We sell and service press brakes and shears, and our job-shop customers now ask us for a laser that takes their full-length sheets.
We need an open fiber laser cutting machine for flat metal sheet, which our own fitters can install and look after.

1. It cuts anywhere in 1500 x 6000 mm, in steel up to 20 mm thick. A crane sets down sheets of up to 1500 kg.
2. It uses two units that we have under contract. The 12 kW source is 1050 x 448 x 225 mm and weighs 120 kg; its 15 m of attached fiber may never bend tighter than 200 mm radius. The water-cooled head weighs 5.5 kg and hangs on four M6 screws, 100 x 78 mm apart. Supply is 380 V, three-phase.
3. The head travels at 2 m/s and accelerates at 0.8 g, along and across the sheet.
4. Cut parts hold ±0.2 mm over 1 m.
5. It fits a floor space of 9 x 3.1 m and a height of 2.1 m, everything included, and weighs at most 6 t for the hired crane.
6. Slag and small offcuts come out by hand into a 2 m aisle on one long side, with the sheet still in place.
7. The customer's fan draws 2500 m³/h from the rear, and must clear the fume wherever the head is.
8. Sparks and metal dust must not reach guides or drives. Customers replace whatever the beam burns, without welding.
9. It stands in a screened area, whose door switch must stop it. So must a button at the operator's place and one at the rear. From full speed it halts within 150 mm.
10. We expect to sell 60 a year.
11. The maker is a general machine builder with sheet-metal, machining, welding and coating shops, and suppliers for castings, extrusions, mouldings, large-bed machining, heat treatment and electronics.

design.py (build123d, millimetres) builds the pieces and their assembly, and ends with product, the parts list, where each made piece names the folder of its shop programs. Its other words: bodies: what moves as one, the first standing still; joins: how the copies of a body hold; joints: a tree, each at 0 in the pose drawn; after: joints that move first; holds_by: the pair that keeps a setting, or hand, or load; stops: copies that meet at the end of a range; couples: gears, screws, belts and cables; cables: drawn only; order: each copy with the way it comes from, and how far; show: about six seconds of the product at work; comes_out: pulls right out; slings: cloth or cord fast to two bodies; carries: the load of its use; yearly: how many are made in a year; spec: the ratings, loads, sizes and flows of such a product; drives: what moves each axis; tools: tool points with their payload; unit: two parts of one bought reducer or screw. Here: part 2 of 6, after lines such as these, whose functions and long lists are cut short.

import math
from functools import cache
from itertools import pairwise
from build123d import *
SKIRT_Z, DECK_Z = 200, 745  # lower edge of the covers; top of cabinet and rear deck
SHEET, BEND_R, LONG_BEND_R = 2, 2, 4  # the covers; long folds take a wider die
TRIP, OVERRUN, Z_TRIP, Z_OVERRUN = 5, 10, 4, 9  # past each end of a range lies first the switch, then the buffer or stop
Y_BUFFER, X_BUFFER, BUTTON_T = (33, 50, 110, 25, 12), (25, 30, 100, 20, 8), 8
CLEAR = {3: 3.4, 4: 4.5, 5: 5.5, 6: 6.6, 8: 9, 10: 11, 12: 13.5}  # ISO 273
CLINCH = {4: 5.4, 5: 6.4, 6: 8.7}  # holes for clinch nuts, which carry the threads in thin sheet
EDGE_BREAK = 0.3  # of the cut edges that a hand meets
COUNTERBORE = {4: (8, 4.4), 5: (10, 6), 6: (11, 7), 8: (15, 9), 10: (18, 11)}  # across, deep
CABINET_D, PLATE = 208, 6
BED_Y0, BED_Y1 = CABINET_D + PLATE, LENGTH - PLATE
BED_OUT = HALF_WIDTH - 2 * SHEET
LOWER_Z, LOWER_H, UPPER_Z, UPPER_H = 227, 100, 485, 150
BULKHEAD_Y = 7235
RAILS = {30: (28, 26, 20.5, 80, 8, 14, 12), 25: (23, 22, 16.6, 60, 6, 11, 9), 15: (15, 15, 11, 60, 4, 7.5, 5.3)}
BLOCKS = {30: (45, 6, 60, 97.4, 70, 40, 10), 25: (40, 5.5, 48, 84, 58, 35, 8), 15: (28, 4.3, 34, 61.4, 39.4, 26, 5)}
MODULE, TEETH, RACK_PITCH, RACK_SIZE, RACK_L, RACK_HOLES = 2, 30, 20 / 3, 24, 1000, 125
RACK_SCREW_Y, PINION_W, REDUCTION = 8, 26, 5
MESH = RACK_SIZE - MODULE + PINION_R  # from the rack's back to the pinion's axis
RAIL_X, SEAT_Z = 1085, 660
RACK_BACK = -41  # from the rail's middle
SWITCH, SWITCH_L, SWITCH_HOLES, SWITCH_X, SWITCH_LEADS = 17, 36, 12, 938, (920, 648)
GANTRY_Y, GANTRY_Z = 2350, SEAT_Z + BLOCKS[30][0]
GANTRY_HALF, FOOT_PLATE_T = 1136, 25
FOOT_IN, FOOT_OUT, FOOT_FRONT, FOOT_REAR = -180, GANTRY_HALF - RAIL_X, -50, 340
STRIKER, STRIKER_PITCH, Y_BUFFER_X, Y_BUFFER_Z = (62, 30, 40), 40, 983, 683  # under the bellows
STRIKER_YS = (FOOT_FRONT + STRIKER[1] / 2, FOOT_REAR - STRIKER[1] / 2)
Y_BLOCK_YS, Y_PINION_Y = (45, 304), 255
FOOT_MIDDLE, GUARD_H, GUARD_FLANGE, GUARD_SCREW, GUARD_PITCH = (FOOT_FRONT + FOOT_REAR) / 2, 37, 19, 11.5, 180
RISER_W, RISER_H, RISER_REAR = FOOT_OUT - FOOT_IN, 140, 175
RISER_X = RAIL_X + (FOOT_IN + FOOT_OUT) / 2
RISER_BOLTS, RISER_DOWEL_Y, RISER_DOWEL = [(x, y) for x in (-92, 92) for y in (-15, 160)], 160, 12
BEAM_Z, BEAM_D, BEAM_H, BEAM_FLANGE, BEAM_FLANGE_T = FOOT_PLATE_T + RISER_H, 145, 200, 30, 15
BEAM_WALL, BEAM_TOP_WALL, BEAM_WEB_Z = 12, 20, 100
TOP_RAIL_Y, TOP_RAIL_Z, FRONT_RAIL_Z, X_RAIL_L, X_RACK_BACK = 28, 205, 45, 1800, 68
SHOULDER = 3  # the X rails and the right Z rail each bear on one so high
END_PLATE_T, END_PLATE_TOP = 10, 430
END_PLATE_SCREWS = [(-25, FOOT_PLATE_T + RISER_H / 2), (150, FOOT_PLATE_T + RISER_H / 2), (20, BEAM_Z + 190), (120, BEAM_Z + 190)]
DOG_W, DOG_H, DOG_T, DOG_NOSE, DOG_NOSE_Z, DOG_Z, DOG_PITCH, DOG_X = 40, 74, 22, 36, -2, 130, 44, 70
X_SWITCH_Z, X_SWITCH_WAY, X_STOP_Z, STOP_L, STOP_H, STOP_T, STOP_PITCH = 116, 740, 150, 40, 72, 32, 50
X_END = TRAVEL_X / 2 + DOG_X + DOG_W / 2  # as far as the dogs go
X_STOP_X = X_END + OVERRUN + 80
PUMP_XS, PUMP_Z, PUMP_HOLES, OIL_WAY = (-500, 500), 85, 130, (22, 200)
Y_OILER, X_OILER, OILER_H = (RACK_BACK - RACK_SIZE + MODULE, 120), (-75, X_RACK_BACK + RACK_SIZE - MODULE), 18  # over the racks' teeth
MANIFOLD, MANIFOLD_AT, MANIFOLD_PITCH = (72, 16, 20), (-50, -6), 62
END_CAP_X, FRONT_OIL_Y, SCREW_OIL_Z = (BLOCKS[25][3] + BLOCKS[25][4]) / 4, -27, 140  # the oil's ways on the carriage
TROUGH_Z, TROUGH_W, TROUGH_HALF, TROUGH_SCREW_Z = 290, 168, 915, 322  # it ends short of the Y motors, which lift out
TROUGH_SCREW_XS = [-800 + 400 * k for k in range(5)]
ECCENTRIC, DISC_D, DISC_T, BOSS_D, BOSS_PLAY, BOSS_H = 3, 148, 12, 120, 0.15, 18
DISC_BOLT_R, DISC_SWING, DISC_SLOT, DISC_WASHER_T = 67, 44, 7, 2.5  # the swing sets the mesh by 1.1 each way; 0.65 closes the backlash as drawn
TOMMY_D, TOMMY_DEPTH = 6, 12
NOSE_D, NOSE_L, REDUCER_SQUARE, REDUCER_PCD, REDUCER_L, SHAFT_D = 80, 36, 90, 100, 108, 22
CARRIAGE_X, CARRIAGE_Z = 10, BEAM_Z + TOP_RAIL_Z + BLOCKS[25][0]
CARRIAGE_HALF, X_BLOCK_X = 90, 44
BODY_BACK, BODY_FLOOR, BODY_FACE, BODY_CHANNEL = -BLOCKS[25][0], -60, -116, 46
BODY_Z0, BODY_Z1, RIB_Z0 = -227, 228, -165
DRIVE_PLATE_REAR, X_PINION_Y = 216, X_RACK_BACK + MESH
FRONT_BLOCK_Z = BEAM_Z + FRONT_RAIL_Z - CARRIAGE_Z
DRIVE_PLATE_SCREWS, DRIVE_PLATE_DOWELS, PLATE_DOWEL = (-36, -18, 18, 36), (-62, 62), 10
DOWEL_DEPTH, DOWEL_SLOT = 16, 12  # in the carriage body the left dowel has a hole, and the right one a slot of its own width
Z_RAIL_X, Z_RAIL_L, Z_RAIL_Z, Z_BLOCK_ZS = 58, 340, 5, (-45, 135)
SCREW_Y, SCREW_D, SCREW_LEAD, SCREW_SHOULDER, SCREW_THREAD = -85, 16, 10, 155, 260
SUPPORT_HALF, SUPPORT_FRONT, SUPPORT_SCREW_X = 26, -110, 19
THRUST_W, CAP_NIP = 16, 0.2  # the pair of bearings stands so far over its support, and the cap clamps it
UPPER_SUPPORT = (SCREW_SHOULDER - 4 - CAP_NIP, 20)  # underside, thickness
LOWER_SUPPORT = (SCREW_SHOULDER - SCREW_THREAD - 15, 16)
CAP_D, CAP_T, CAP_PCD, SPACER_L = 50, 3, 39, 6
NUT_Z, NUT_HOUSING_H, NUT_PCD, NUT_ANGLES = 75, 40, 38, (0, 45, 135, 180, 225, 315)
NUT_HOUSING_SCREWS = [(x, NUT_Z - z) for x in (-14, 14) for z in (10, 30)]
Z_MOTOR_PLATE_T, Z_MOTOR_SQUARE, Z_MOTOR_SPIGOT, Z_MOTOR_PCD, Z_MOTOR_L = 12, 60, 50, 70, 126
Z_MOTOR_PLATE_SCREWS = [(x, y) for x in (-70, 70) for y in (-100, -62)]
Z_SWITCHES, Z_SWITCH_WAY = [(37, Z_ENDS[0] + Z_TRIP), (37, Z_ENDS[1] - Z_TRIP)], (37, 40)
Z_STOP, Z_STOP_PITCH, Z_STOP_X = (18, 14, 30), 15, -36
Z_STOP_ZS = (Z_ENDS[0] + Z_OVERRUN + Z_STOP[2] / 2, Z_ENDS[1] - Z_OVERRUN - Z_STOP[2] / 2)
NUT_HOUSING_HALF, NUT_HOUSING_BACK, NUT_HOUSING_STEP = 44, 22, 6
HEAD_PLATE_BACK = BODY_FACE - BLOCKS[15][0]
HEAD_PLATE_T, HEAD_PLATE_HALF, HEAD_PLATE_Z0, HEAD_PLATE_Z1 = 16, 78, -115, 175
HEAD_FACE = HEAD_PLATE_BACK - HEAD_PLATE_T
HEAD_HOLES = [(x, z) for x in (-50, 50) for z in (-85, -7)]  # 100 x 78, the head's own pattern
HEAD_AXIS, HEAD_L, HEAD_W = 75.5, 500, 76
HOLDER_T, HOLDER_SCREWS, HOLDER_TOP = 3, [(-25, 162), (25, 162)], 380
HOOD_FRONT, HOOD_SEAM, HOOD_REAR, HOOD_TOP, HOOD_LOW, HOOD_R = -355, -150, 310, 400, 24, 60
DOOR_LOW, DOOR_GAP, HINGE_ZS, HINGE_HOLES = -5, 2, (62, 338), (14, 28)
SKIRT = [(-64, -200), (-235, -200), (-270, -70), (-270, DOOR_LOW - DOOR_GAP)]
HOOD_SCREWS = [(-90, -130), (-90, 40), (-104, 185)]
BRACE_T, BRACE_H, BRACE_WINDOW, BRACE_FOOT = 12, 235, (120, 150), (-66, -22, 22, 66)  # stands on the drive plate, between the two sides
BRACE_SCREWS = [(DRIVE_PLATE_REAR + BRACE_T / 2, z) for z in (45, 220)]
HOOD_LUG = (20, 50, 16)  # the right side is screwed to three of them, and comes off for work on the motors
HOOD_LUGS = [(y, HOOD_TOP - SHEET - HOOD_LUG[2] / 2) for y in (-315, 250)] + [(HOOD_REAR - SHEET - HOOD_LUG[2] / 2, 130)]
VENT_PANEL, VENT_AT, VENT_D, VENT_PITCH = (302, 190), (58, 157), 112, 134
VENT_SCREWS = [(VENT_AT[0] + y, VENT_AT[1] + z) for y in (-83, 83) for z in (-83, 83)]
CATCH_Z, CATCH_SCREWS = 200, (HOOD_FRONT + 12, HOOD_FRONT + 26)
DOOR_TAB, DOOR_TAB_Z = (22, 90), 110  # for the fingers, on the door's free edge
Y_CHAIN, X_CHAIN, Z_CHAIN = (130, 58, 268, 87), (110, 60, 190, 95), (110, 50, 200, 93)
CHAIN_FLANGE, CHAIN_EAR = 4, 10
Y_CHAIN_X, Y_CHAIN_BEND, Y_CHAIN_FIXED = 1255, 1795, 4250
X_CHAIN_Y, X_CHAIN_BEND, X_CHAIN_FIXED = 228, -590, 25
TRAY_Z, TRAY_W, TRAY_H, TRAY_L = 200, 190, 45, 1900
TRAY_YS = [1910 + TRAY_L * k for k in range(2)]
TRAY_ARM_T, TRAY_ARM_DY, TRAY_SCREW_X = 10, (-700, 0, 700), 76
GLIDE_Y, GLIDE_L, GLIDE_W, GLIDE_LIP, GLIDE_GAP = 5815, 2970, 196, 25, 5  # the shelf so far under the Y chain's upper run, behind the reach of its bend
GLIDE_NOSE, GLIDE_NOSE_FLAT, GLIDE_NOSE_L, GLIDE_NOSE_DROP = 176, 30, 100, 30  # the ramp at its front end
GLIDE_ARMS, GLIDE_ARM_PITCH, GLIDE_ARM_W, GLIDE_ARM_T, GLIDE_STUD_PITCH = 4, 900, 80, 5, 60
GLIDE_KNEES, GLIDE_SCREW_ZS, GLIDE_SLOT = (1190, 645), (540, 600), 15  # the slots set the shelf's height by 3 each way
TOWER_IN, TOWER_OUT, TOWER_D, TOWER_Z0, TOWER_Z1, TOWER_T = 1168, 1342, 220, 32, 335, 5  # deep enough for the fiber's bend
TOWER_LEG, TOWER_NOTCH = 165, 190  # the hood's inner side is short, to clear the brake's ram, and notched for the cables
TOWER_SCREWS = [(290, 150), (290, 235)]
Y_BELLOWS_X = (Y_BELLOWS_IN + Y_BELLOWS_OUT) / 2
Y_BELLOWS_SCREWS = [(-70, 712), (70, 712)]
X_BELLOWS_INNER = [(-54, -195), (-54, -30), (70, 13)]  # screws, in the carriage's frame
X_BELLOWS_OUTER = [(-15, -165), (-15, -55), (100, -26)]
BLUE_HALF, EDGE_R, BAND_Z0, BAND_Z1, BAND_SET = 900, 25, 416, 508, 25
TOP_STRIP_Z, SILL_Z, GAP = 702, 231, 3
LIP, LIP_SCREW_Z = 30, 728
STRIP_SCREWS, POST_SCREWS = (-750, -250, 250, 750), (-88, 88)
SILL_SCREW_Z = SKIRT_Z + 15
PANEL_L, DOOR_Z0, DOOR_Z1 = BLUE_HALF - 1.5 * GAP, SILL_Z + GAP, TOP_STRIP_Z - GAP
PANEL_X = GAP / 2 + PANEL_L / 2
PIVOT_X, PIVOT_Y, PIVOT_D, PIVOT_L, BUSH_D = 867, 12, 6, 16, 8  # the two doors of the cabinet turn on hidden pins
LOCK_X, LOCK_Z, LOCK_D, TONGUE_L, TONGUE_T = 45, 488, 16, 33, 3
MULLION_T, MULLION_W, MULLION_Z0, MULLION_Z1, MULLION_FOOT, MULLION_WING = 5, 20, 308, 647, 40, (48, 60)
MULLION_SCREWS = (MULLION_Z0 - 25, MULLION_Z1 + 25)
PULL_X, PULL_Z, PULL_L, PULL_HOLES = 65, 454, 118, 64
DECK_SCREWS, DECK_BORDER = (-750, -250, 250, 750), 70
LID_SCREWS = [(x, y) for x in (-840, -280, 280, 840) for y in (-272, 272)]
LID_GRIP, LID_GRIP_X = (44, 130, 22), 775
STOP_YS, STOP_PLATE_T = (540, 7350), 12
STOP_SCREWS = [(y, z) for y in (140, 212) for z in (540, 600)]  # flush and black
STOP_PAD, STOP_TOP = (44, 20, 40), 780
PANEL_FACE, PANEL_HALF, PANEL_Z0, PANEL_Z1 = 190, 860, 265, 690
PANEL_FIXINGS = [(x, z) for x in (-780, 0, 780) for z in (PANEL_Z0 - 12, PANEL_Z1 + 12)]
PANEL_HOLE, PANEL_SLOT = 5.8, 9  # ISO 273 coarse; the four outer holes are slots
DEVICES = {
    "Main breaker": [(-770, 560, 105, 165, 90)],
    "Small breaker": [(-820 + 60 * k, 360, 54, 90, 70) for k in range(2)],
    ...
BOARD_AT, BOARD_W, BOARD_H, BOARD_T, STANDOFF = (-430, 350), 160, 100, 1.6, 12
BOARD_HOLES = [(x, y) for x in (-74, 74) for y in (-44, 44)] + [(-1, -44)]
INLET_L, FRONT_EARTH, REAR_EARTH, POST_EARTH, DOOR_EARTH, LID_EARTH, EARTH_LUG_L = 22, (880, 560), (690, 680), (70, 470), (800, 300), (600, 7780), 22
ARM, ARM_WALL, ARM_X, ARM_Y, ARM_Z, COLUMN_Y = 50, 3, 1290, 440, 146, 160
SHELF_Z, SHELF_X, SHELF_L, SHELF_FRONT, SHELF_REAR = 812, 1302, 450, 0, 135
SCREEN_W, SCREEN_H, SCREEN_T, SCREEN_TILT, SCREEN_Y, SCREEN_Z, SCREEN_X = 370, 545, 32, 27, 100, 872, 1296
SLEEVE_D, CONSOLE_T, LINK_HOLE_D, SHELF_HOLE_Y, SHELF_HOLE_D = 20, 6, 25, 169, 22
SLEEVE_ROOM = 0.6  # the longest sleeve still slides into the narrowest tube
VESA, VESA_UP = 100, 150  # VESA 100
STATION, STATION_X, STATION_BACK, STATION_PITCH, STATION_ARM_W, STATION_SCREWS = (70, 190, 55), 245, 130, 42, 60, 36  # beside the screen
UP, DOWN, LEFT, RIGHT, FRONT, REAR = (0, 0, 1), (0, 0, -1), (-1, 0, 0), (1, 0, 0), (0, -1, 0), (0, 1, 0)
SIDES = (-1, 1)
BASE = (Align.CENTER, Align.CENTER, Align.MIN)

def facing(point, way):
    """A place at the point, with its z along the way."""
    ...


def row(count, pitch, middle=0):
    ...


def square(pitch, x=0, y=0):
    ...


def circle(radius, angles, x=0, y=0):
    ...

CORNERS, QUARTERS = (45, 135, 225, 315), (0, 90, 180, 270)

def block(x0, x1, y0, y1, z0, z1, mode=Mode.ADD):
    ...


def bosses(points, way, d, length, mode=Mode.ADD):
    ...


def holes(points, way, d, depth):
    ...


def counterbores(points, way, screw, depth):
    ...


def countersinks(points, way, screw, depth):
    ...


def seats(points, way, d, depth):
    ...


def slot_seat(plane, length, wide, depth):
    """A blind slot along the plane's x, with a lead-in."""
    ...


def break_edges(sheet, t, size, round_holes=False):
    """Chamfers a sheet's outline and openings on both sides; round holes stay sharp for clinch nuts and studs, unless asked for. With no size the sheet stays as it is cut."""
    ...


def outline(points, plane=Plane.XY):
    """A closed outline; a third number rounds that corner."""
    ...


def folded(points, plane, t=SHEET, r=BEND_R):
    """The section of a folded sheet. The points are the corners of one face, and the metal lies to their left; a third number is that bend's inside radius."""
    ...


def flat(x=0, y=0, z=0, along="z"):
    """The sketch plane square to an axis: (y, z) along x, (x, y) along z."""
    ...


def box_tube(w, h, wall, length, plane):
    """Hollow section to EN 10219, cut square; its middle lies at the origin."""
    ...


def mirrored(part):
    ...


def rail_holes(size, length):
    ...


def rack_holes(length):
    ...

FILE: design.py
def door_back(side):
    """Two blue panels are welded on it and box it; between them it is the white band, which therefore parts in the middle"""
    with BuildPart() as back:
        block(side * GAP / 2, side * (GAP / 2 + PANEL_L), BAND_SET, BAND_SET + SHEET, DOOR_Z0, DOOR_Z1)
        holes([(side * LOCK_X, BAND_SET, LOCK_Z)], REAR, LOCK_D + 0.3, SHEET)
        holes([(side * DOOR_EARTH[0], BAND_SET, DOOR_EARTH[1])], REAR, 6, SHEET)
        if side > 0:
            holes([(x, BAND_SET, PULL_Z) for x in row(2, PULL_HOLES, PULL_X)], REAR, CLEAR[4], SHEET)
    return back.part


@cache
def make_door_back_left():
    return door_back(-1)


@cache
def make_door_back_right():
    return door_back(1)


@cache
def make_mullion():
    """Stands out from the mounting panel. Both doors shut against it, and their locks catch behind it."""
    with BuildPart() as part:
        face, z0, z1 = BAND_SET + SHEET, MULLION_Z0, MULLION_Z1
        foot = PANEL_FACE - MULLION_T
        points = [(foot, z1 + MULLION_FOOT), (foot, z1), (face, z1), (face, z0), (foot, z0), (foot, z0 - MULLION_FOOT)]
        extrude(folded(points, Plane.YZ, MULLION_T, MULLION_T), MULLION_W / 2, both=True)
        block(*row(2, MULLION_WING[0]), face, face + MULLION_T, *row(2, MULLION_WING[1], LOCK_Z))
        holes([(0, foot, z) for z in MULLION_SCREWS], REAR, CLEAR[5], MULLION_T)
    return part.part


@cache
def make_sill(edge_break=EDGE_BREAK):
    with BuildPart() as sill:
        extrude(folded([(CABINET_D, SKIRT_Z + 2), (CABINET_D, SILL_Z), (0, SILL_Z), (0, SKIRT_Z)], Plane.YZ), BLUE_HALF, both=True)
        holes([(s * PIVOT_X, PIVOT_Y, SILL_Z) for s in SIDES], DOWN, PIVOT_D, SHEET)
        holes([(x, CABINET_D, SILL_SCREW_Z) for x in STRIP_SCREWS], FRONT, CLINCH[5], SHEET)
        break_edges(sill, SHEET, edge_break)
    return sill.part


def front_panel(height, bush_z):
    """It fits either door, and so has a bush's hole at each end."""
    with BuildPart() as panel:
        extrude(folded([(BAND_SET, height), (0, height), (0, 0), (BAND_SET, 0)], Plane.YZ), PANEL_L / 2, both=True)
        holes([(s * (PIVOT_X - PANEL_X), PIVOT_Y, bush_z) for s in SIDES], UP, BUSH_D, SHEET)
    return panel.part


@cache
def make_upper_panel():
    return front_panel(DOOR_Z1 - BAND_Z1, DOOR_Z1 - BAND_Z1 - SHEET)


@cache
def make_lower_panel():
    return front_panel(BAND_Z0 - DOOR_Z0, 0)


DECK_D = BED_Y1 - BULKHEAD_Y + SHEET
DECK_Y = BED_Y1 - DECK_D / 2


@cache
def make_rear_deck(edge_break=EDGE_BREAK):
    with BuildPart() as deck:
        d = DECK_D / 2
        extrude(folded([(d, -LIP), (d, 0), (-d, 0), (-d, -LIP - 4)], Plane.YZ), BLUE_HALF, both=True)
        with BuildSketch():
            RectangleRounded(2 * (BLUE_HALF - DECK_BORDER - 10), DECK_D - 2 * DECK_BORDER - 10, 20)
        extrude(amount=-SHEET, mode=Mode.SUBTRACT)
        holes([(x, y, 0) for x, y in LID_SCREWS], DOWN, CLINCH[5], SHEET)
        holes([(x, d, LIP_SCREW_Z - DECK_Z) for x in DECK_SCREWS], FRONT, CLINCH[5], SHEET)
        holes([(x, -d, LIP_SCREW_Z - 4 - DECK_Z) for x in DECK_SCREWS], REAR, CLEAR[5], SHEET)
        break_edges(deck, SHEET, edge_break)
    return deck.part


@cache
def make_rear_lid(edge_break=EDGE_BREAK):
    with BuildPart() as lid:
        with BuildSketch():
            RectangleRounded(2 * (BLUE_HALF - 40), DECK_D - 80, 8)
            with Locations(*LID_SCREWS):
                Circle(CLEAR[5] / 2, mode=Mode.SUBTRACT)
            with Locations((LID_EARTH[0], LID_EARTH[1] - DECK_Y)):
                Circle(6 / 2, mode=Mode.SUBTRACT)
            with GridLocations(2 * LID_GRIP_X, 0, 2, 1):
                RectangleRounded(LID_GRIP[0] + 0.4, LID_GRIP[1] + 0.4, 6, mode=Mode.SUBTRACT)
        extrude(amount=SHEET)
        break_edges(lid, SHEET, edge_break)
    return lid.part


def stop_plate(edge_break):
    """y runs away from the gantry; the plate stands on the side cover, and keeps the folded bellows from bulging out."""
    with BuildPart() as plate:
        extrude(outline([(0, 655, 6), (112, 655, 6), (112, 515, 6), (240, 515, 6), (240, STOP_TOP, 70), (0, STOP_TOP, 6)], Plane.YZ), STOP_PLATE_T)
        countersinks([(STOP_PLATE_T, u, z) for u, z in STOP_SCREWS], LEFT, 8, STOP_PLATE_T)
        break_edges(plate, STOP_PLATE_T, edge_break)
    return plate.part


@cache
def make_stop_plate(edge_break=EDGE_BREAK):
    return stop_plate(edge_break)


@cache
def make_stop_plate_mirrored(edge_break=EDGE_BREAK):
    return mirrored(stop_plate(edge_break))


@cache
def make_stop_pad():
    """Reaches over the folded bellows, and stops it from rising."""
    with BuildPart() as pad:
        Box(*STOP_PAD, align=(Align.CENTER, Align.MIN, Align.MAX))
    return pad.part


def device_screws(x, z, w, h, depth):
    return [(x + u, z + v) for u, v in ((8 - w / 2, h / 2 + 8), (w / 2 - 8, -h / 2 - 8))]


@cache
def make_mounting_panel():
    with BuildPart() as panel:
        back = CABINET_D - SHEET
        points = [(back, PANEL_Z1 + 24), (back, PANEL_Z1), (PANEL_FACE, PANEL_Z1), (PANEL_FACE, PANEL_Z0), (back, PANEL_Z0), (back, PANEL_Z0 - 24)]
        extrude(folded(points, Plane.YZ), PANEL_HALF, both=True)
        holes([(x, back, z) for x, z in PANEL_FIXINGS if x == 0], REAR, PANEL_HOLE, SHEET)
        with BuildSketch(Plane.XZ.offset(-back)):
            with Locations(*[(x, z) for x, z in PANEL_FIXINGS if x != 0]):
                SlotOverall(PANEL_SLOT, PANEL_HOLE)
        extrude(amount=-SHEET, mode=Mode.SUBTRACT)
        holes([(x, PANEL_FACE, z) for places in DEVICES.values() for place in places for x, z in device_screws(*place)], REAR, CLINCH[4], SHEET)
        holes([(0, PANEL_FACE, z) for z in MULLION_SCREWS], REAR, CLINCH[5], SHEET)
        holes([(BOARD_AT[0] + x, PANEL_FACE, BOARD_AT[1] + z) for x, z in BOARD_HOLES], REAR, 4.2, SHEET)
    return panel.part


@cache
def make_relay_board():
    with BuildPart() as board:
        with BuildSketch():
            Rectangle(BOARD_W, BOARD_H)
            with Locations(*BOARD_HOLES):
                Circle(3.2 / 2, mode=Mode.SUBTRACT)
        extrude(amount=BOARD_T)
    return board.part


# ---------------------------------------------------------------- Y chain tray and console
@cache
def make_tray_arm(edge_break=EDGE_BREAK):
    with BuildPart() as arm:
        far, low = Y_CHAIN_X + TRAY_W / 2, TRAY_Z - 50
        extrude(outline([(1030, LOWER_Z), (1030, low, 10), (far, TRAY_Z - 28, 4), (far, TRAY_Z), (BED_OUT + 10, TRAY_Z), (BED_OUT + 10, TRAY_Z - 6), (1110, TRAY_Z - 6, 4),
                         (1110, LOWER_Z)], Plane.XZ), TRAY_ARM_T / 2, both=True)
        holes([(x, 0, TRAY_Z) for x in row(2, 2 * TRAY_SCREW_X, Y_CHAIN_X)], DOWN, 5, 16)
        break_edges(arm, TRAY_ARM_T, edge_break)
    return arm.part


def chain_foot_screws(chain):
    return row(2, chain[0] + 2 * CHAIN_EAR)


def tray(anchor, edge_break):
    with BuildPart() as part:
        w = TRAY_W / 2
        extrude(folded([(-w, TRAY_H), (-w, 0), (w, 0), (w, TRAY_H)], Plane.XZ), TRAY_L / 2, both=True)
        holes([(x, y, 0) for x in row(2, 2 * TRAY_SCREW_X) for y in TRAY_ARM_DY], UP, CLEAR[5], SHEET)
        if anchor:
            holes([(x, Y_CHAIN_FIXED - 25 - TRAY_YS[1], 0) for x in chain_foot_screws(Y_CHAIN)], UP, CLINCH[5], SHEET)
        break_edges(part, SHEET, edge_break)
    return part.part


@cache
def make_chain_tray(edge_break=EDGE_BREAK):
    return tray(False, edge_break)


@cache
def make_anchor_tray(edge_break=EDGE_BREAK):
    return tray(True, edge_break)


Y_CHAIN_TOP = TRAY_Z + SHEET + Y_CHAIN[1] / 2 + 2 * Y_CHAIN[2]
GLIDE_Z = Y_CHAIN_TOP - Y_CHAIN[1] / 2 - GLIDE_GAP - SHEET
GLIDE_STUDS = [(x, y) for y in row(GLIDE_ARMS, GLIDE_ARM_PITCH) for x in row(2, GLIDE_STUD_PITCH)]


@cache
def make_glide_shelf(edge_break=EDGE_BREAK):
    """Carries the Y chain's upper run over the rear half of the travel. The chain bracket passes between its lips, over flush clinch studs."""
    with BuildPart() as shelf:
        w, front = GLIDE_W / 2, -GLIDE_L / 2
        extrude(folded([(-w, GLIDE_LIP), (-w, 0), (w, 0), (w, GLIDE_LIP)], Plane.XZ, r=LONG_BEND_R), GLIDE_L / 2, both=True)
        knee = front - GLIDE_NOSE_FLAT
        extrude(folded([(knee - GLIDE_NOSE_L, -GLIDE_NOSE_DROP), (knee, 0), (front, 0)], Plane.YZ, r=LONG_BEND_R), GLIDE_NOSE / 2, both=True)
        holes([(x, y, 0) for x, y in GLIDE_STUDS], UP, 5, SHEET)
        break_edges(shelf, SHEET, edge_break)
    return shelf.part


@cache
def make_glide_arm():
    """Screwed through the side cover to the girder, and cranked out past the bellows and the gantry's end plate."""
    with BuildPart() as arm:
        x, (knee_x, knee_z) = BED_OUT + SHEET, GLIDE_KNEES
        points = [(Y_CHAIN_X + Y_CHAIN[0] / 2, GLIDE_Z), (knee_x, GLIDE_Z), (x, knee_z), (x, GLIDE_SCREW_ZS[0] - 25)]
        extrude(folded(points, Plane.XZ, GLIDE_ARM_T, GLIDE_ARM_T), GLIDE_ARM_W / 2, both=True)
        holes([(u, 0, GLIDE_Z) for u in row(2, GLIDE_STUD_PITCH, Y_CHAIN_X)], DOWN, CLEAR[5], GLIDE_ARM_T)
        with BuildSketch(Plane.YZ.offset(x)):
            with Locations(*[(0, z) for z in GLIDE_SCREW_ZS]):
                SlotOverall(GLIDE_SLOT, CLEAR[8], rotation=90)
        extrude(amount=GLIDE_ARM_T, mode=Mode.SUBTRACT)
    return arm.part


@cache
def make_arm_pad():
    with BuildPart() as pad:
        Box(80, 40, LOWER_Z - ARM_Z - ARM, align=BASE)
    return pad.part


OUTRIGGER_X0, OUTRIGGER_X1, LINK_Y0, LINK_Y1 = 1020, ARM_X + 40, COLUMN_Y - 40, ARM_Y + 40
LINK_Z = ARM_Z + ARM
COLUMN_L = SHELF_Z - CONSOLE_T - LINK_Z - ARM


@cache
def make_outrigger():
    with BuildPart() as part:
        add(box_tube(ARM, ARM, ARM_WALL, OUTRIGGER_X1 - OUTRIGGER_X0, Plane.YZ))
        holes([(ARM_X - (OUTRIGGER_X0 + OUTRIGGER_X1) / 2, 0, -ARM)], UP, CLEAR[12], 2 * ARM)
    return part.part


@cache
def make_arm_link():
    with BuildPart() as part:
        add(box_tube(ARM, ARM, ARM_WALL, LINK_Y1 - LINK_Y0, Plane.XZ))
        middle = (LINK_Y0 + LINK_Y1) / 2
        holes([(0, ARM_Y - middle, -ARM)], UP, CLEAR[12], 2 * ARM)
        holes([(0, COLUMN_Y - middle, 0)], UP, LINK_HOLE_D, ARM)  # cable way into the column
    return part.part


@cache
def make_arm_sleeve():
    """Stands inside a tube, round the bolt, so that the nut can't crush it."""
    with BuildPart() as sleeve:
        Cylinder(SLEEVE_D / 2, ARM - 2 * ARM_WALL - SLEEVE_ROOM, align=BASE)
        Hole(SLEEVE_D / 2 - ARM_WALL)
    return sleeve.part


@cache
def make_column():
    return box_tube(ARM, ARM, ARM_WALL, COLUMN_L, Plane.XY)


@cache
def make_keyboard_shelf(edge_break=EDGE_BREAK):
    with BuildPart() as shelf:
        x, ear = SHELF_L / 2, ARM_X - SHELF_X
        extrude(outline([(-x, SHELF_FRONT, 8), (x, SHELF_FRONT, 8), (x, SHELF_REAR, 8), (ear + 70, SHELF_REAR), (ear + 70, COLUMN_Y + 45, 8), (ear - 70, COLUMN_Y + 45, 8),
                         (ear - 70, SHELF_REAR), (-x, SHELF_REAR, 8)]), CONSOLE_T, dir=DOWN)
        holes([(ear, SHELF_HOLE_Y, 0)], DOWN, SHELF_HOLE_D + 4, CONSOLE_T)
        break_edges(shelf, CONSOLE_T, edge_break)
    return shelf.part


SCREEN = Pos(SCREEN_X, SCREEN_Y, SCREEN_Z) * Rot(-SCREEN_TILT, 0, 0)  # the middle of the glass's lower edge


def vesa_holes():
    return [SCREEN * Pos(x, SCREEN_T, z) for x, z in square(VESA, 0, VESA_UP)]


@cache
def make_screen_bracket():
    with BuildPart() as part:
        low, high = [(SCREEN * Pos(0, SCREEN_T, z)).position for z in (0, VESA_UP + 70)]
        points = [(high.Y, high.Z - SHELF_Z), (low.Y, low.Z - SHELF_Z), (low.Y, 0), (COLUMN_Y + 40, 0)]
        extrude(folded(points, Plane.YZ, CONSOLE_T, CONSOLE_T), 65, both=True)
        way = Plane(SCREEN).y_dir
        holes([at.position - Vector(SCREEN_X, 0, SHELF_Z) for at in vesa_holes()], way, CLEAR[4], CONSOLE_T)
        holes([(ARM_X - SCREEN_X, SHELF_HOLE_Y, 0)], UP, SHELF_HOLE_D, CONSOLE_T)
    return part.part


@cache
def make_station_arm():
    """Welded on the back of the screen's bracket; built in the screen's frame."""
    with BuildPart() as arm:
        points = [(STATION_X + STATION[0] / 2, STATION_BACK + CONSOLE_T), (0, STATION_BACK + CONSOLE_T), (0, SCREEN_T + CONSOLE_T)]
        extrude(folded(points, flat(z=VESA_UP), CONSOLE_T, 8), STATION_ARM_W / 2, both=True)
        holes([(STATION_X, STATION_BACK, z) for z in row(2, STATION_SCREWS, VESA_UP)], REAR, CLEAR[4], CONSOLE_T)
    return arm.part


# ---------------------------------------------------------------- gantry
Y_PINION_X = RACK_BACK - MESH


def disc_seat(x, y):
    """Bore and clamp threads for an eccentric disc."""
    seats([(x, y, FOOT_PLATE_T)], DOWN, BOSS_D, FOOT_PLATE_T)
    holes([(u, v, 0) for u, v in circle(DISC_BOLT_R, QUARTERS, x, y)], UP, 6, FOOT_PLATE_T)


def striker_screws():
    return [(x, y) for y in STRIKER_YS for x in row(2, STRIKER_PITCH, Y_BUFFER_X - RAIL_X)]


@cache
def make_foot_plate_right():
    with BuildPart() as plate:
        block(FOOT_IN, FOOT_OUT, FOOT_FRONT, FOOT_REAR, 0, FOOT_PLATE_T)
        disc_seat(Y_PINION_X, Y_PINION_Y - ECCENTRIC)
        counterbores([(x, y, FOOT_PLATE_T) for at in Y_BLOCK_YS for x, y in square(BLOCKS[30][5], 0, at)], DOWN, 8, FOOT_PLATE_T)
        counterbores([(RISER_X - RAIL_X + x, y, 0) for x, y in RISER_BOLTS], UP, 10, FOOT_PLATE_T)
        seats([(RISER_X - RAIL_X, RISER_DOWEL_Y, FOOT_PLATE_T)], DOWN, RISER_DOWEL, FOOT_PLATE_T)
        holes([(x, y, 0) for x, y in striker_screws()], UP, 8, 21)
        holes([(*OIL_WAY, 0)], UP, 11, FOOT_PLATE_T)
        holes([(*Y_OILER, 0)], UP, 6, 14)
        holes([(x, y, 0) for x in (FOOT_IN + GUARD_SCREW, FOOT_OUT - GUARD_SCREW) for y in row(2, GUARD_PITCH, FOOT_MIDDLE)], UP, 4, 13)
        for y, way in ((FOOT_FRONT, REAR), (FOOT_REAR, FRONT)):
            holes([(Y_BELLOWS_X - RAIL_X + x, y, z - GANTRY_Z) for x, z in Y_BELLOWS_SCREWS], way, 5, 14)
    return plate.part


@cache
def make_foot_plate_left():
    return mirrored(make_foot_plate_right())


@cache
def make_foot_guard():
    """Hangs from each long edge of a foot plate, between the two bellows, and keeps fingers and sparks from pinion and blocks."""
    with BuildPart() as guard:
        extrude(folded([(0, -GUARD_H), (0, 0), (-GUARD_FLANGE, 0)], Plane.XZ), (FOOT_REAR - FOOT_FRONT) / 2, both=True)
        holes([(-GUARD_SCREW, y, 0) for y in row(2, GUARD_PITCH)], DOWN, CLEAR[4], SHEET)
    return guard.part


def riser_section():
    x, wall = RISER_W / 2, 16
    room = [(-x + wall, 12, 6), (-66, 12, 6), (-66, FOOT_FRONT + wall, 6), (66, FOOT_FRONT + wall, 6), (66, 12, 6), (x - wall, 12, 6), (x - wall, 135, 6), (66, 135, 6), (66, 147, 4),
            (-66, 147, 4), (-66, 135, 6), (-x + wall, 135, 6)]
    with BuildSketch() as section:
        add(outline([(-x, FOOT_FRONT, 3), (x, FOOT_FRONT, 3), (x, RISER_REAR, 3), (-x, RISER_REAR, 3)]))
        add(outline(room), mode=Mode.SUBTRACT)
    return section.sketch


@cache
def make_riser():
    with BuildPart() as riser:
        extrude(riser_section(), RISER_H / 2, both=True)
        for s in SIDES:
            holes([(x, y, s * RISER_H / 2) for x, y in RISER_BOLTS], (0, 0, -s), 10, 30)
            seats([(0, RISER_DOWEL_Y, s * RISER_H / 2)], (0, 0, -s), RISER_DOWEL, 20)
        holes([(RISER_W / 2, y, 0) for y, z in END_PLATE_SCREWS[:2]], LEFT, 6, 20)
    return riser.part


def beam_section(stock=0):
    """The extrusion; stock lies on the seats of rails and rack, and on the underside."""
    f, t, w, rib = BEAM_FLANGE, BEAM_FLANGE_T, BEAM_WALL, TOP_RAIL_Y + RAILS[25][0] / 2
    ledge = FRONT_RAIL_Z - RAILS[25][0] / 2 + stock
    outer = [(-f, -stock), (BEAM_D + f, -stock), (BEAM_D + f, t), (BEAM_D, t), (BEAM_D, BEAM_H + stock), (X_RACK_BACK + stock, BEAM_H + stock), (X_RACK_BACK + stock, TOP_RAIL_Z + SHOULDER),
             (rib - stock, TOP_RAIL_Z + SHOULDER), (rib - stock, TOP_RAIL_Z + stock), (-stock, TOP_RAIL_Z + stock), (-stock, ledge), (-SHOULDER, ledge), (-SHOULDER, t), (-f, t)]
    low = [(20, w, 4), (BEAM_D - w, w, 4), (BEAM_D - w, BEAM_WEB_Z - 5, 4), (w, BEAM_WEB_Z - 5, 4), (w, 72), (20, 64)]
    high = [(w, BEAM_WEB_Z + 5, 4), (BEAM_D - w, BEAM_WEB_Z + 5, 4), (BEAM_D - w, BEAM_H - BEAM_TOP_WALL, 4), (w, BEAM_H - BEAM_TOP_WALL, 4)]
    with BuildSketch(Plane.YZ) as section:
        add(outline(outer))
        add([outline(low), outline(high)], mode=Mode.SUBTRACT)
    return section.sketch


def x_switch_xs():
    return row(2, 2 * (X_END + TRIP))


def x_stop_screws():
    return [(s * X_STOP_X, z) for s in SIDES for z in row(2, STOP_PITCH, X_STOP_Z)]

@cache
def make_beam():
    with BuildPart() as beam:
        extrude(beam_section(), GANTRY_HALF, both=True)
        holes([(x, TOP_RAIL_Y, TOP_RAIL_Z) for x in rail_holes(25, X_RAIL_L)], DOWN, 6, TOP_RAIL_Z - BEAM_H + BEAM_TOP_WALL)
        holes([(x, X_RACK_BACK + RACK_SCREW_Y, BEAM_H) for x in rack_holes(2 * RACK_L)], DOWN, 6, BEAM_TOP_WALL)
        holes([(x, 0, FRONT_RAIL_Z) for x in rail_holes(25, X_RAIL_L)], REAR, 6, 20)
        holes([(x, 0, X_SWITCH_Z) for at in x_switch_xs() for x in row(2, SWITCH_HOLES, at)], REAR, 3, BEAM_WALL)
        holes([(s * X_SWITCH_WAY, 0, X_SWITCH_Z) for s in SIDES], REAR, 13.5, BEAM_D)
        holes([(x, 0, z) for x, z in x_stop_screws()], REAR, 8, BEAM_WALL)
        holes([(x, BEAM_D, TROUGH_SCREW_Z - BEAM_Z) for x in TROUGH_SCREW_XS], FRONT, 6, BEAM_WALL)
        holes([(x, BEAM_D, PUMP_Z) for at in PUMP_XS for x in row(2, PUMP_HOLES, at)], FRONT, 6, BEAM_WALL)
        for s in SIDES:
            holes([(s * RISER_X + x, y, 0) for x, y in RISER_BOLTS], UP, CLEAR[10], BEAM_FLANGE_T)
            seats([(s * RISER_X, RISER_DOWEL_Y, 0)], UP, RISER_DOWEL, BEAM_FLANGE_T)
            holes([(s * GANTRY_HALF, y, z - BEAM_Z) for y, z in END_PLATE_SCREWS[2:]], (-s, 0, 0), 6, 20)
    return beam.part


def end_plate(tower, edge_break):
    with BuildPart() as plate:
        extrude(outline([(FOOT_FRONT, 8, 10), (FOOT_REAR, 8, 10), (FOOT_REAR, 285, 50), (240, 335, 20), (162, 335, 12), (162, END_PLATE_TOP, 25), (FOOT_FRONT, END_PLATE_TOP, 45)], Plane.YZ), END_PLATE_T)
        countersinks([(END_PLATE_T, y, z) for y, z in END_PLATE_SCREWS], LEFT, 6, END_PLATE_T)
        holes([(0, y, z + CARRIAGE_Z) for y, z in X_BELLOWS_OUTER], RIGHT, 5, END_PLATE_T)
        if tower:
            holes([(0, y, z) for y, z in TOWER_SCREWS], RIGHT, 6, END_PLATE_T)
        break_edges(plate, END_PLATE_T, edge_break)
    return plate.part


@cache
def make_end_plate_right(edge_break=EDGE_BREAK):
    return end_plate(True, edge_break)


@cache
def make_end_plate_left(edge_break=EDGE_BREAK):
    return mirrored(end_plate(False, edge_break))


@cache
def make_striker():
    """Hangs under each end of a foot plate, and meets a Y buffer."""
    with BuildPart() as part:
        Box(*STRIKER, align=(Align.CENTER, Align.CENTER, Align.MAX))
        counterbores([(x, 0, -STRIKER[2]) for x in row(2, STRIKER_PITCH)], UP, 8, STRIKER[2])
    return part.part


def chain_flange_screws(chain):
    return [(u, 0) for u in row(2, chain[0] + 2 * CHAIN_EAR)]


@cache
def make_chain_bracket(edge_break=EDGE_BREAK):
    """Carries the Y chain's moving end on the right end plate."""
    with BuildPart() as part:
        x, rear = GANTRY_HALF + END_PLATE_T, FOOT_REAR + TOWER_T
        extrude(folded([(TOWER_OUT, rear), (x, rear), (x, 265)], flat(z=120), TOWER_T, TOWER_T), 150, dir=UP)
        block(TOWER_IN, TOWER_OUT, FOOT_REAR, rear, TOWER_Z0, TOWER_Z1)
        z = Y_CHAIN_TOP - GANTRY_Z
        block(Y_CHAIN_X - Y_CHAIN[0] / 2 + 6, Y_CHAIN_X + Y_CHAIN[0] / 2 - 6, FOOT_REAR, rear, z - 25, z + 25, Mode.SUBTRACT)
        holes([(Y_CHAIN_X + u, FOOT_REAR, z) for u, v in chain_flange_screws(Y_CHAIN)], REAR, CLINCH[5], TOWER_T)
        holes([(x, y, z) for y, z in TOWER_SCREWS], RIGHT, CLEAR[6], TOWER_T)
        break_edges(part, TOWER_T, edge_break)
    return part.part


@cache
def make_chain_hood(edge_break=EDGE_BREAK):
    """Covers the cables on their way up from the Y chain."""
    with BuildPart() as part:
        y = FOOT_REAR + TOWER_T
        extrude(folded([(TOWER_OUT, y), (TOWER_OUT, y + TOWER_D), (TOWER_IN, y + TOWER_D), (TOWER_IN, y + TOWER_D - TOWER_LEG)], flat(z=TOWER_Z0)), TOWER_Z1 - TOWER_Z0, dir=UP)
        block(TOWER_IN, TOWER_IN + SHEET, y, y + TOWER_D - 14, TOWER_Z1 - TOWER_NOTCH, TOWER_Z1, Mode.SUBTRACT)
        break_edges(part, SHEET, edge_break)
    return part.part


@cache
def make_chain_hood_lid():
    with BuildPart() as part:
        with BuildSketch():
            RectangleRounded(TOWER_OUT - TOWER_IN, TOWER_D + TOWER_T, 4)
        extrude(amount=SHEET)
    return part.part


@cache
def make_chain_trough(edge_break=EDGE_BREAK):
    with BuildPart() as part:
        rear = BEAM_D + SHEET + TROUGH_W
        extrude(folded([(BEAM_D, TROUGH_SCREW_Z + 12), (BEAM_D, TROUGH_Z - SHEET), (rear, TROUGH_Z - SHEET), (rear, TROUGH_Z + 16)], Plane.YZ, r=LONG_BEND_R), TROUGH_HALF, both=True)
        holes([(x, BEAM_D, TROUGH_SCREW_Z) for x in TROUGH_SCREW_XS], REAR, CLEAR[6], SHEET)
        holes([(X_CHAIN_FIXED - 25, X_CHAIN_Y + y, TROUGH_Z) for y in chain_foot_screws(X_CHAIN)], DOWN, CLINCH[5], SHEET)
        break_edges(part, SHEET, edge_break)
    return part.part


@cache
def make_x_stop():
    """Holds an X buffer by its thread."""
    with BuildPart() as part:
        block(-STOP_L / 2, STOP_L / 2, -STOP_T, 0, -STOP_H / 2, STOP_H / 2)
        counterbores([(0, -STOP_T, z) for z in row(2, STOP_PITCH)], REAR, 8, STOP_T)
        holes([(-STOP_L / 2, -STOP_T / 2, 0)], RIGHT, X_BUFFER[0], STOP_L)
    return part.part


@cache
def make_eccentric_disc():
    """Built about the boss; the reducer's bore lies ECCENTRIC off it, toward +y."""
    with BuildPart() as disc:
        Cylinder(DISC_D / 2, DISC_T, align=BASE)
        bosses([(0, 0, 0)], DOWN, BOSS_D - BOSS_PLAY, BOSS_H)
        chamfer(disc.edges().filter_by(GeomType.CIRCLE).sort_by(Axis.Z)[0], 1)
        seats([(0, ECCENTRIC, DISC_T)], DOWN, NOSE_D, DISC_T + BOSS_H)
        counterbores([(x, y, -BOSS_H) for x, y in circle(REDUCER_PCD / 2, CORNERS, 0, ECCENTRIC)], UP, 6, DISC_T + BOSS_H)
        with BuildSketch():
            for a in QUARTERS:
                SlotArc(CenterArc((0, 0), DISC_BOLT_R, a - DISC_SWING / 2, DISC_SWING, mode=Mode.PRIVATE), DISC_SLOT)
        extrude(amount=DISC_T, mode=Mode.SUBTRACT)
        for x, y in circle(DISC_D / 2, CORNERS):  # for the tommy bar that turns it
            holes([(x, y, DISC_T / 2)], (-x, -y, 0), TOMMY_D, TOMMY_DEPTH)
    return disc.part


# ---------------------------------------------------------------- carriage and Z slide
def x_block_screws(v):
    return [p for s in SIDES for p in square(BLOCKS[25][5], s * X_BLOCK_X, v)]


def support_screws(support):
    return [(s * SUPPORT_SCREW_X, support[0] + support[1] / 2) for s in SIDES]


DOG_SCREWS = [(s * DOG_X, BEAM_Z + DOG_Z - CARRIAGE_Z + z) for s in SIDES for z in row(2, DOG_PITCH)]


@cache
def make_carriage_body():
    with BuildPart() as body:
        block(-CARRIAGE_HALF, CARRIAGE_HALF, BODY_FLOOR, BODY_BACK, BODY_Z0, BODY_Z1)
        for s in SIDES:
            block(s * BODY_CHANNEL, s * CARRIAGE_HALF, BODY_FACE, BODY_FLOOR, RIB_Z0, BODY_Z1)
            holes([(s * Z_RAIL_X, BODY_FACE, Z_RAIL_Z + z) for z in rail_holes(15, Z_RAIL_L)], REAR, 4, 14)
            holes([(s * CARRIAGE_HALF, y, z) for y, z in HOOD_SCREWS + X_BELLOWS_INNER[:2]], (-s, 0, 0), 5, 14)
        block(Z_RAIL_X + RAILS[15][0] / 2, CARRIAGE_HALF, BODY_FACE - SHOULDER, BODY_FACE, RIB_Z0, BODY_Z1)
        thick = BODY_BACK - BODY_FLOOR
        counterbores([(x, BODY_FLOOR, z) for x, z in x_block_screws(FRONT_BLOCK_Z)], REAR, 6, thick)
        counterbores([(x, BODY_FLOOR, FOOT_PLATE_T / 2) for x in DRIVE_PLATE_SCREWS], REAR, 8, thick)
        counterbores([(x, BODY_BACK, z) for x, z in support_screws(UPPER_SUPPORT) + support_screws(LOWER_SUPPORT)], FRONT, 6, thick)
        holes([(x, BODY_BACK, z) for x, z in DOG_SCREWS], FRONT, 8, 22)
        seats([(DRIVE_PLATE_DOWELS[0], BODY_BACK, FOOT_PLATE_T / 2)], FRONT, PLATE_DOWEL, DOWEL_DEPTH)
        slot_seat(Plane((DRIVE_PLATE_DOWELS[1], BODY_BACK, FOOT_PLATE_T / 2), RIGHT, FRONT), DOWEL_SLOT, PLATE_DOWEL, DOWEL_DEPTH)
        holes([(0, BODY_FLOOR, SCREW_OIL_Z)], REAR, 4.5, thick)
        holes([(x, BODY_FLOOR, z) for x, at in Z_SWITCHES for z in row(2, SWITCH_HOLES, at)], REAR, 3, 12)
        holes([(Z_STOP_X, BODY_FLOOR, z) for at in Z_STOP_ZS for z in row(2, Z_STOP_PITCH, at)], REAR, 5, 14)
        holes([(Z_SWITCH_WAY[0], BODY_FLOOR, Z_SWITCH_WAY[1])], REAR, 13.5, thick)
        holes([(x, y, BODY_Z1) for x, y in Z_MOTOR_PLATE_SCREWS], DOWN, 6, 20)
    return body.part


@cache
def make_drive_plate():
    with BuildPart() as plate:
        block(-CARRIAGE_HALF, CARRIAGE_HALF, BODY_BACK, DRIVE_PLATE_REAR, 0, FOOT_PLATE_T)
        disc_seat(ECCENTRIC, X_PINION_Y)
        counterbores([(x, y, FOOT_PLATE_T) for x, y in x_block_screws(TOP_RAIL_Y)], DOWN, 6, FOOT_PLATE_T)
        holes([(s * (X_BLOCK_X + END_CAP_X), TOP_RAIL_Y, 0) for s in SIDES] + [(0, FRONT_OIL_Y, 0)], UP, 9, FOOT_PLATE_T)  # oil lines to the blocks' end caps
        holes([(*X_OILER, 0)], UP, 6, FOOT_PLATE_T)
        holes([(x, MANIFOLD_AT[1], FOOT_PLATE_T) for x in row(2, MANIFOLD_PITCH, MANIFOLD_AT[0])], DOWN, 4, 14)
        seats([(x, BODY_BACK, FOOT_PLATE_T / 2) for x in DRIVE_PLATE_DOWELS], REAR, PLATE_DOWEL, 18)
        holes([(x, DRIVE_PLATE_REAR, FOOT_PLATE_T / 2) for x in BRACE_FOOT], FRONT, 6, 18)
        holes([(x, BODY_BACK, FOOT_PLATE_T / 2) for x in DRIVE_PLATE_SCREWS], REAR, 8, 26)
        for s in SIDES:
            holes([(s * CARRIAGE_HALF, *X_BELLOWS_INNER[2])], (-s, 0, 0), 5, 14)
    return plate.part


@cache
def make_dog():
    """Its step passes over an X switch, and its nose meets the buffer."""
    with BuildPart() as dog:
        block(-DOG_W / 2, DOG_W / 2, 0, DOG_T, -DOG_H / 2, DOG_H / 2)
        block(-DOG_W / 2, DOG_W / 2, 0, DOG_NOSE, DOG_NOSE_Z, DOG_H / 2)
        counterbores([(0, DOG_T, z) for z in row(2, DOG_PITCH)], FRONT, 8, DOG_T)
        holes([(0, DOG_T, z) for z in row(2, DOG_PITCH)], REAR, COUNTERBORE[8][0], DOG_NOSE)
    return dog.part


def support(thick):
    """A bearing support, built about the screw's axis."""
    back = BODY_FLOOR - SCREW_Y
    block(-SUPPORT_HALF, SUPPORT_HALF, SUPPORT_FRONT - SCREW_Y, back, 0, thick)
    holes([(s * SUPPORT_SCREW_X, back, thick / 2) for s in SIDES], FRONT, 6, 16)


TAIL_SEAT = 25.98
CAP_SCREWS = circle(CAP_PCD / 2, (90, 210, 330))


@cache
def make_upper_support():
    with BuildPart() as part:
        support(UPPER_SUPPORT[1])
        seats([(0, 0, UPPER_SUPPORT[1])], DOWN, 28, THRUST_W - CAP_NIP)  # two 7001 bearings
        holes([(0, 0, 0)], UP, 23, UPPER_SUPPORT[1])
        holes([(x, y, 0) for x, y in CAP_SCREWS], UP, 4, UPPER_SUPPORT[1])
    return part.part


@cache
def make_lower_support():
    with BuildPart() as part:
        support(LOWER_SUPPORT[1])
        seats([(0, 0, LOWER_SUPPORT[1])], DOWN, TAIL_SEAT, 9)  # a 6000 bearing, a light press
        holes([(0, 0, 0)], UP, 21, LOWER_SUPPORT[1])
    return part.part


@cache
def make_bearing_cap():
    with BuildPart() as cap:
        with BuildSketch():
            Circle(CAP_D / 2)
            Circle(23 / 2, mode=Mode.SUBTRACT)
            with Locations(*CAP_SCREWS):
                Circle(CLEAR[4] / 2, mode=Mode.SUBTRACT)
        extrude(amount=CAP_T)
    return cap.part


@cache
def make_z_stop():
    with BuildPart() as part:
        Box(*Z_STOP, align=(Align.CENTER, Align.MAX, Align.CENTER))
        counterbores([(0, -Z_STOP[1], z) for z in row(2, Z_STOP_PITCH)], REAR, 5, Z_STOP[1])
    return part.part


@cache
def make_nut_housing():
    """Its left side runs between the two stops; the step on its right passes over the switches."""
    with BuildPart() as part:
        front = HEAD_PLATE_BACK - SCREW_Y
        block(-NUT_HOUSING_HALF, NUT_HOUSING_HALF, front, NUT_HOUSING_BACK, -NUT_HOUSING_H, 0)
        block(SUPPORT_HALF, NUT_HOUSING_HALF, NUT_HOUSING_STEP, NUT_HOUSING_BACK, -NUT_HOUSING_H, 0, Mode.SUBTRACT)
        seats([(0, 0, 0)], DOWN, 28, NUT_HOUSING_H)
        holes([(x, y, 0) for x, y in circle(NUT_PCD / 2, NUT_ANGLES)], DOWN, 5, 16)
        holes([(x, front, z - NUT_Z) for x, z in NUT_HOUSING_SCREWS], REAR, 6, 20)
    return part.part


def z_block_screws():
    return [p for s in SIDES for z in Z_BLOCK_ZS for p in square(BLOCKS[15][5], s * Z_RAIL_X, z)]


@cache
def make_head_plate():
    with BuildPart() as plate:
        block(-HEAD_PLATE_HALF, HEAD_PLATE_HALF, HEAD_FACE, HEAD_PLATE_BACK, HEAD_PLATE_Z0, HEAD_PLATE_Z1)
        counterbores([(x, HEAD_FACE, z) for x, z in z_block_screws()], REAR, 4, HEAD_PLATE_T)
        counterbores([(x, HEAD_FACE, z) for x, z in NUT_HOUSING_SCREWS], REAR, 6, HEAD_PLATE_T)
        holes([(x, HEAD_FACE, z) for x, z in HEAD_HOLES + HOLDER_SCREWS], REAR, 6, HEAD_PLATE_T)
    return plate.part


@cache
def make_z_motor_plate():
    with BuildPart() as plate:
        block(-CARRIAGE_HALF + 5, CARRIAGE_HALF - 5, SCREW_Y - 38, BODY_BACK, 0, Z_MOTOR_PLATE_T)
        seats([(0, SCREW_Y, Z_MOTOR_PLATE_T)], DOWN, Z_MOTOR_SPIGOT, Z_MOTOR_PLATE_T)
        holes([(x, y, 0) for x, y in circle(Z_MOTOR_PCD / 2, CORNERS, 0, SCREW_Y)], UP, 5, Z_MOTOR_PLATE_T)
        holes([(x, y, 0) for x, y in Z_MOTOR_PLATE_SCREWS], UP, CLEAR[6], Z_MOTOR_PLATE_T)
    return plate.part


OPTICAL_Y = HEAD_FACE - HEAD_AXIS


@cache
def make_chain_holder():
    """Carries the Z chain's moving end over the head."""
    with BuildPart() as part:
        points = [(HEAD_FACE, HOLDER_SCREWS[0][1] - 12), (HEAD_FACE, HOLDER_TOP), (OPTICAL_Y - 38, HOLDER_TOP)]
        extrude(folded(points, Plane.YZ, HOLDER_T, HOLDER_T), 76, both=True)
        block(-Z_CHAIN[0] / 2 + 6, Z_CHAIN[0] / 2 - 6, OPTICAL_Y - 21, OPTICAL_Y + 21, HOLDER_TOP - HOLDER_T, HOLDER_TOP, Mode.SUBTRACT)
        holes([(u, OPTICAL_Y, HOLDER_TOP) for u, v in chain_flange_screws(Z_CHAIN)], DOWN, CLINCH[5], HOLDER_T)
        holes([(x, HEAD_FACE, z) for x, z in HOLDER_SCREWS], FRONT, CLEAR[6], HOLDER_T)
    return part.part


# ---------------------------------------------------------------- head cover
X_CHAIN_TOP = TROUGH_Z + X_CHAIN[1] / 2 + 2 * X_CHAIN[2] - CARRIAGE_Z
Z_CHAIN_FIXED = OPTICAL_Y + 2 * Z_CHAIN[2]
HOOD_OUT = CARRIAGE_HALF + SHEET


def hinge_screws(leaf):
    """On the door (-1) or the cover (1)."""
    return [(HOOD_SEAM + leaf * y, z) for z in HINGE_ZS for y in HINGE_HOLES]


def round_grille():
    """Four rings of slots between four spokes."""
    with BuildSketch() as grille:
        for r in range(16, VENT_D // 2, 11):
            spoke = math.degrees(5 / r)
            for a in CORNERS:
                SlotArc(CenterArc((0, 0), r, a + spoke, 90 - 2 * spoke, mode=Mode.PRIVATE), 4)
    return grille.sketch


def hood_side(left, edge_break):
    """The left side ends at the door and takes the X chain; the right one runs on to the front."""
    with BuildPart() as side:
        edge = HOOD_SEAM + DOOR_GAP / 2 if left else HOOD_FRONT + SHEET
        extrude(outline([*[(*p, 4) for p in SKIRT[:3]], SKIRT[3], (edge, SKIRT[3][1]), (edge, HOOD_TOP), (HOOD_REAR, HOOD_TOP, SHEET + BEND_R), (HOOD_REAR, HOOD_LOW, HOOD_R),
                         (SKIRT[0][0], HOOD_LOW)], Plane.YZ), SHEET / 2, both=True)
        at = lambda points: [(-SHEET / 2, y, z) for y, z in points]
        holes(at(HOOD_SCREWS + BRACE_SCREWS), RIGHT, CLEAR[5], SHEET)
        holes(at(VENT_SCREWS), RIGHT, CLINCH[4], SHEET)
        for y in row(2, VENT_PITCH, VENT_AT[0]):
            extrude(flat(y=y, z=VENT_AT[1], along="x") * round_grille(), SHEET, both=True, mode=Mode.SUBTRACT)
        if left:
            holes(at(hinge_screws(1)), RIGHT, CLINCH[4], SHEET)
            block(-SHEET, SHEET, X_CHAIN_Y - X_CHAIN[0] / 2 + 6, X_CHAIN_Y + X_CHAIN[0] / 2 - 6, X_CHAIN_TOP - 26, X_CHAIN_TOP + 26, Mode.SUBTRACT)
            holes(at([(X_CHAIN_Y + u, X_CHAIN_TOP) for u, v in chain_flange_screws(X_CHAIN)]), RIGHT, CLINCH[5], SHEET)
        else:
            holes(at([(y, CATCH_Z) for y in CATCH_SCREWS]), RIGHT, CLEAR[4], SHEET)
            holes(at(HOOD_LUGS), RIGHT, CLEAR[5], SHEET)
        break_edges(side, SHEET, edge_break)
    return side.part


@cache
def make_hood_side_left(edge_break=EDGE_BREAK):
    return hood_side(True, edge_break)


@cache
def make_hood_side_right(edge_break=EDGE_BREAK):
    return hood_side(False, edge_break)


@cache
def make_hood_spine():
    with BuildPart() as part:
        points = [(DRIVE_PLATE_REAR + BRACE_T + 2, HOOD_LOW), (HOOD_REAR, HOOD_LOW, HOOD_R - SHEET), (HOOD_REAR, HOOD_TOP), (HOOD_FRONT, HOOD_TOP)]
        extrude(folded(points, Plane.YZ), CARRIAGE_HALF, both=True)
        w, h = Z_CHAIN[0] / 2, Z_CHAIN[1] / 2
        block(-w - 2 * CHAIN_EAR - 3, w + 2 * CHAIN_EAR + 3, OPTICAL_Y - h - 4, OPTICAL_Y + h + 4, HOOD_TOP - SHEET, HOOD_TOP, Mode.SUBTRACT)
        block(-w + 6, w - 6, Z_CHAIN_FIXED - h + 4, Z_CHAIN_FIXED + h - 4, HOOD_TOP - SHEET, HOOD_TOP, Mode.SUBTRACT)
        holes([(u, Z_CHAIN_FIXED, HOOD_TOP) for u, v in chain_flange_screws(Z_CHAIN)], DOWN, CLINCH[5], SHEET)
    return part.part


@cache
def make_hood_brace():
    """Ties the cover's two sides to the carriage, just under the X chain's pull. A spanner and the switches' leads pass through it."""
    with BuildPart() as brace:
        with BuildSketch(Plane.XZ.offset(-DRIVE_PLATE_REAR)):
            with Locations((0, BRACE_H / 2)):
                RectangleRounded(2 * CARRIAGE_HALF, BRACE_H, 2)
                RectangleRounded(*BRACE_WINDOW, 15, mode=Mode.SUBTRACT)
        extrude(amount=-BRACE_T)
        holes([(x, DRIVE_PLATE_REAR, FOOT_PLATE_T / 2) for x in BRACE_FOOT], REAR, CLEAR[6], BRACE_T)
        for s in SIDES:
            holes([(s * CARRIAGE_HALF, y, z) for y, z in BRACE_SCREWS], (-s, 0, 0), 5, 14)
    return brace.part


@cache
def make_hood_lug():
    with BuildPart() as lug:
        Box(*HOOD_LUG)
        holes([(HOOD_LUG[0] / 2, 0, 0)], LEFT, 5, HOOD_LUG[0])
    return lug.part


@cache
def make_hood_door(edge_break=EDGE_BREAK):
    with BuildPart() as door:
        edge = HOOD_SEAM - DOOR_GAP / 2
        points = [(-HOOD_OUT, edge), (-HOOD_OUT, HOOD_FRONT), (HOOD_OUT, HOOD_FRONT)]
        extrude(folded(points, flat(z=DOOR_LOW)), HOOD_TOP - SHEET - 1 - DOOR_LOW, dir=UP)
        with BuildSketch(Plane.XZ.offset(-HOOD_FRONT)):
            with Locations((HOOD_OUT, DOOR_TAB_Z)):
                RectangleRounded(2 * DOOR_TAB[0], DOOR_TAB[1], 12)
        extrude(amount=-SHEET)
        holes([(-HOOD_OUT, y, z) for y, z in hinge_screws(-1)], RIGHT, CLINCH[4], SHEET)
        break_edges(door, SHEET, edge_break)
    return door.part


@cache
def make_vent_panel(edge_break=EDGE_BREAK):
    with BuildPart() as panel:
        with BuildSketch(Plane.YZ):
            RectangleRounded(*VENT_PANEL, 14)
            with Locations(*[(y - VENT_AT[0], z - VENT_AT[1]) for y, z in VENT_SCREWS]):
                Circle(CLEAR[4] / 2, mode=Mode.SUBTRACT)
            with GridLocations(VENT_PITCH, 0, 2, 1):
                Circle(VENT_D / 2, mode=Mode.SUBTRACT)
        extrude(amount=SHEET / 2, both=True)
        break_edges(panel, SHEET, edge_break)
    return panel.part


# ---------------------------------------------------------------- standard parts
def socket(af, z, depth):
    with BuildSketch(Plane.XY.offset(z)) as hexagon:
        RegularPolygon(af / 2, 6, major_radius=False)
    extrude(hexagon.sketch, -depth, mode=Mode.SUBTRACT)


@cache
def make_screw(name):
    """A screw by its standard and size, such as ISO4762 M8x30."""
    standard, size = name.split(" M")
    d, length = map(int, size.split("x"))
    key = {3: 2.5, 4: 3, 5: 4, 6: 5, 8: 6, 10: 8, 12: 10}[d]
    with BuildPart() as screw:
        bosses([(0, 0, 0)], UP if standard == "STUD" else DOWN, d, length)
        if standard == "ISO4762":
            Cylinder({3: 5.5, 4: 7, 5: 8.5, 6: 10, 8: 13, 10: 16, 12: 18}[d] / 2, d, align=BASE)
            socket(key, d, 0.55 * d)
        elif standard == "ISO7380":
            revolve(outline([(0, 0), (0.95 * d, 0), (0.95 * d, 0.08 * d), (0.8 * d, 0.3 * d), (0.42 * d, 0.55 * d), (0, 0.55 * d)], Plane.XZ), Axis.Z)
            socket(0.6 * d, 0.55 * d, 0.35 * d)
        elif standard == "ISO10642":
            with Locations(facing((0, 0, 0), DOWN)):
                Cone(1.12 * d, d / 2, 0.62 * d, align=BASE)
            socket(0.6 * d, 0, 0.44 * d)
        elif standard == "ISO4017":
            with BuildSketch():
                RegularPolygon({6: 5, 12: 9}[d], 6, major_radius=False)
            extrude(amount={6: 4, 12: 7.5}[d])
    return screw.part


@cache
def make_nut(d, af, high):
    with BuildPart() as nut:
        with BuildSketch():
            RegularPolygon(af / 2, 6, major_radius=False)
            Circle(d / 2, mode=Mode.SUBTRACT)
        extrude(amount=high)
    return nut.part


@cache
def make_arm_nut():
    with BuildPart() as nut:
        add(make_nut(12, 18, 10.8))
        with Locations((0, 0, 10.8)):  # the collar of the nylon insert
            Cone(16.9 / 2, 14.4 / 2, 3.6, align=BASE)
        Hole(12 / 2)
    return nut.part


@cache
def make_ring(bore, outside, wide):
    """Bearing rings, spacers, standoffs and, with no bore, dowels."""
    with BuildPart() as ring:
        Cylinder(outside / 2, wide, align=BASE)
        if bore:
            Hole(bore / 2)
    return ring.part
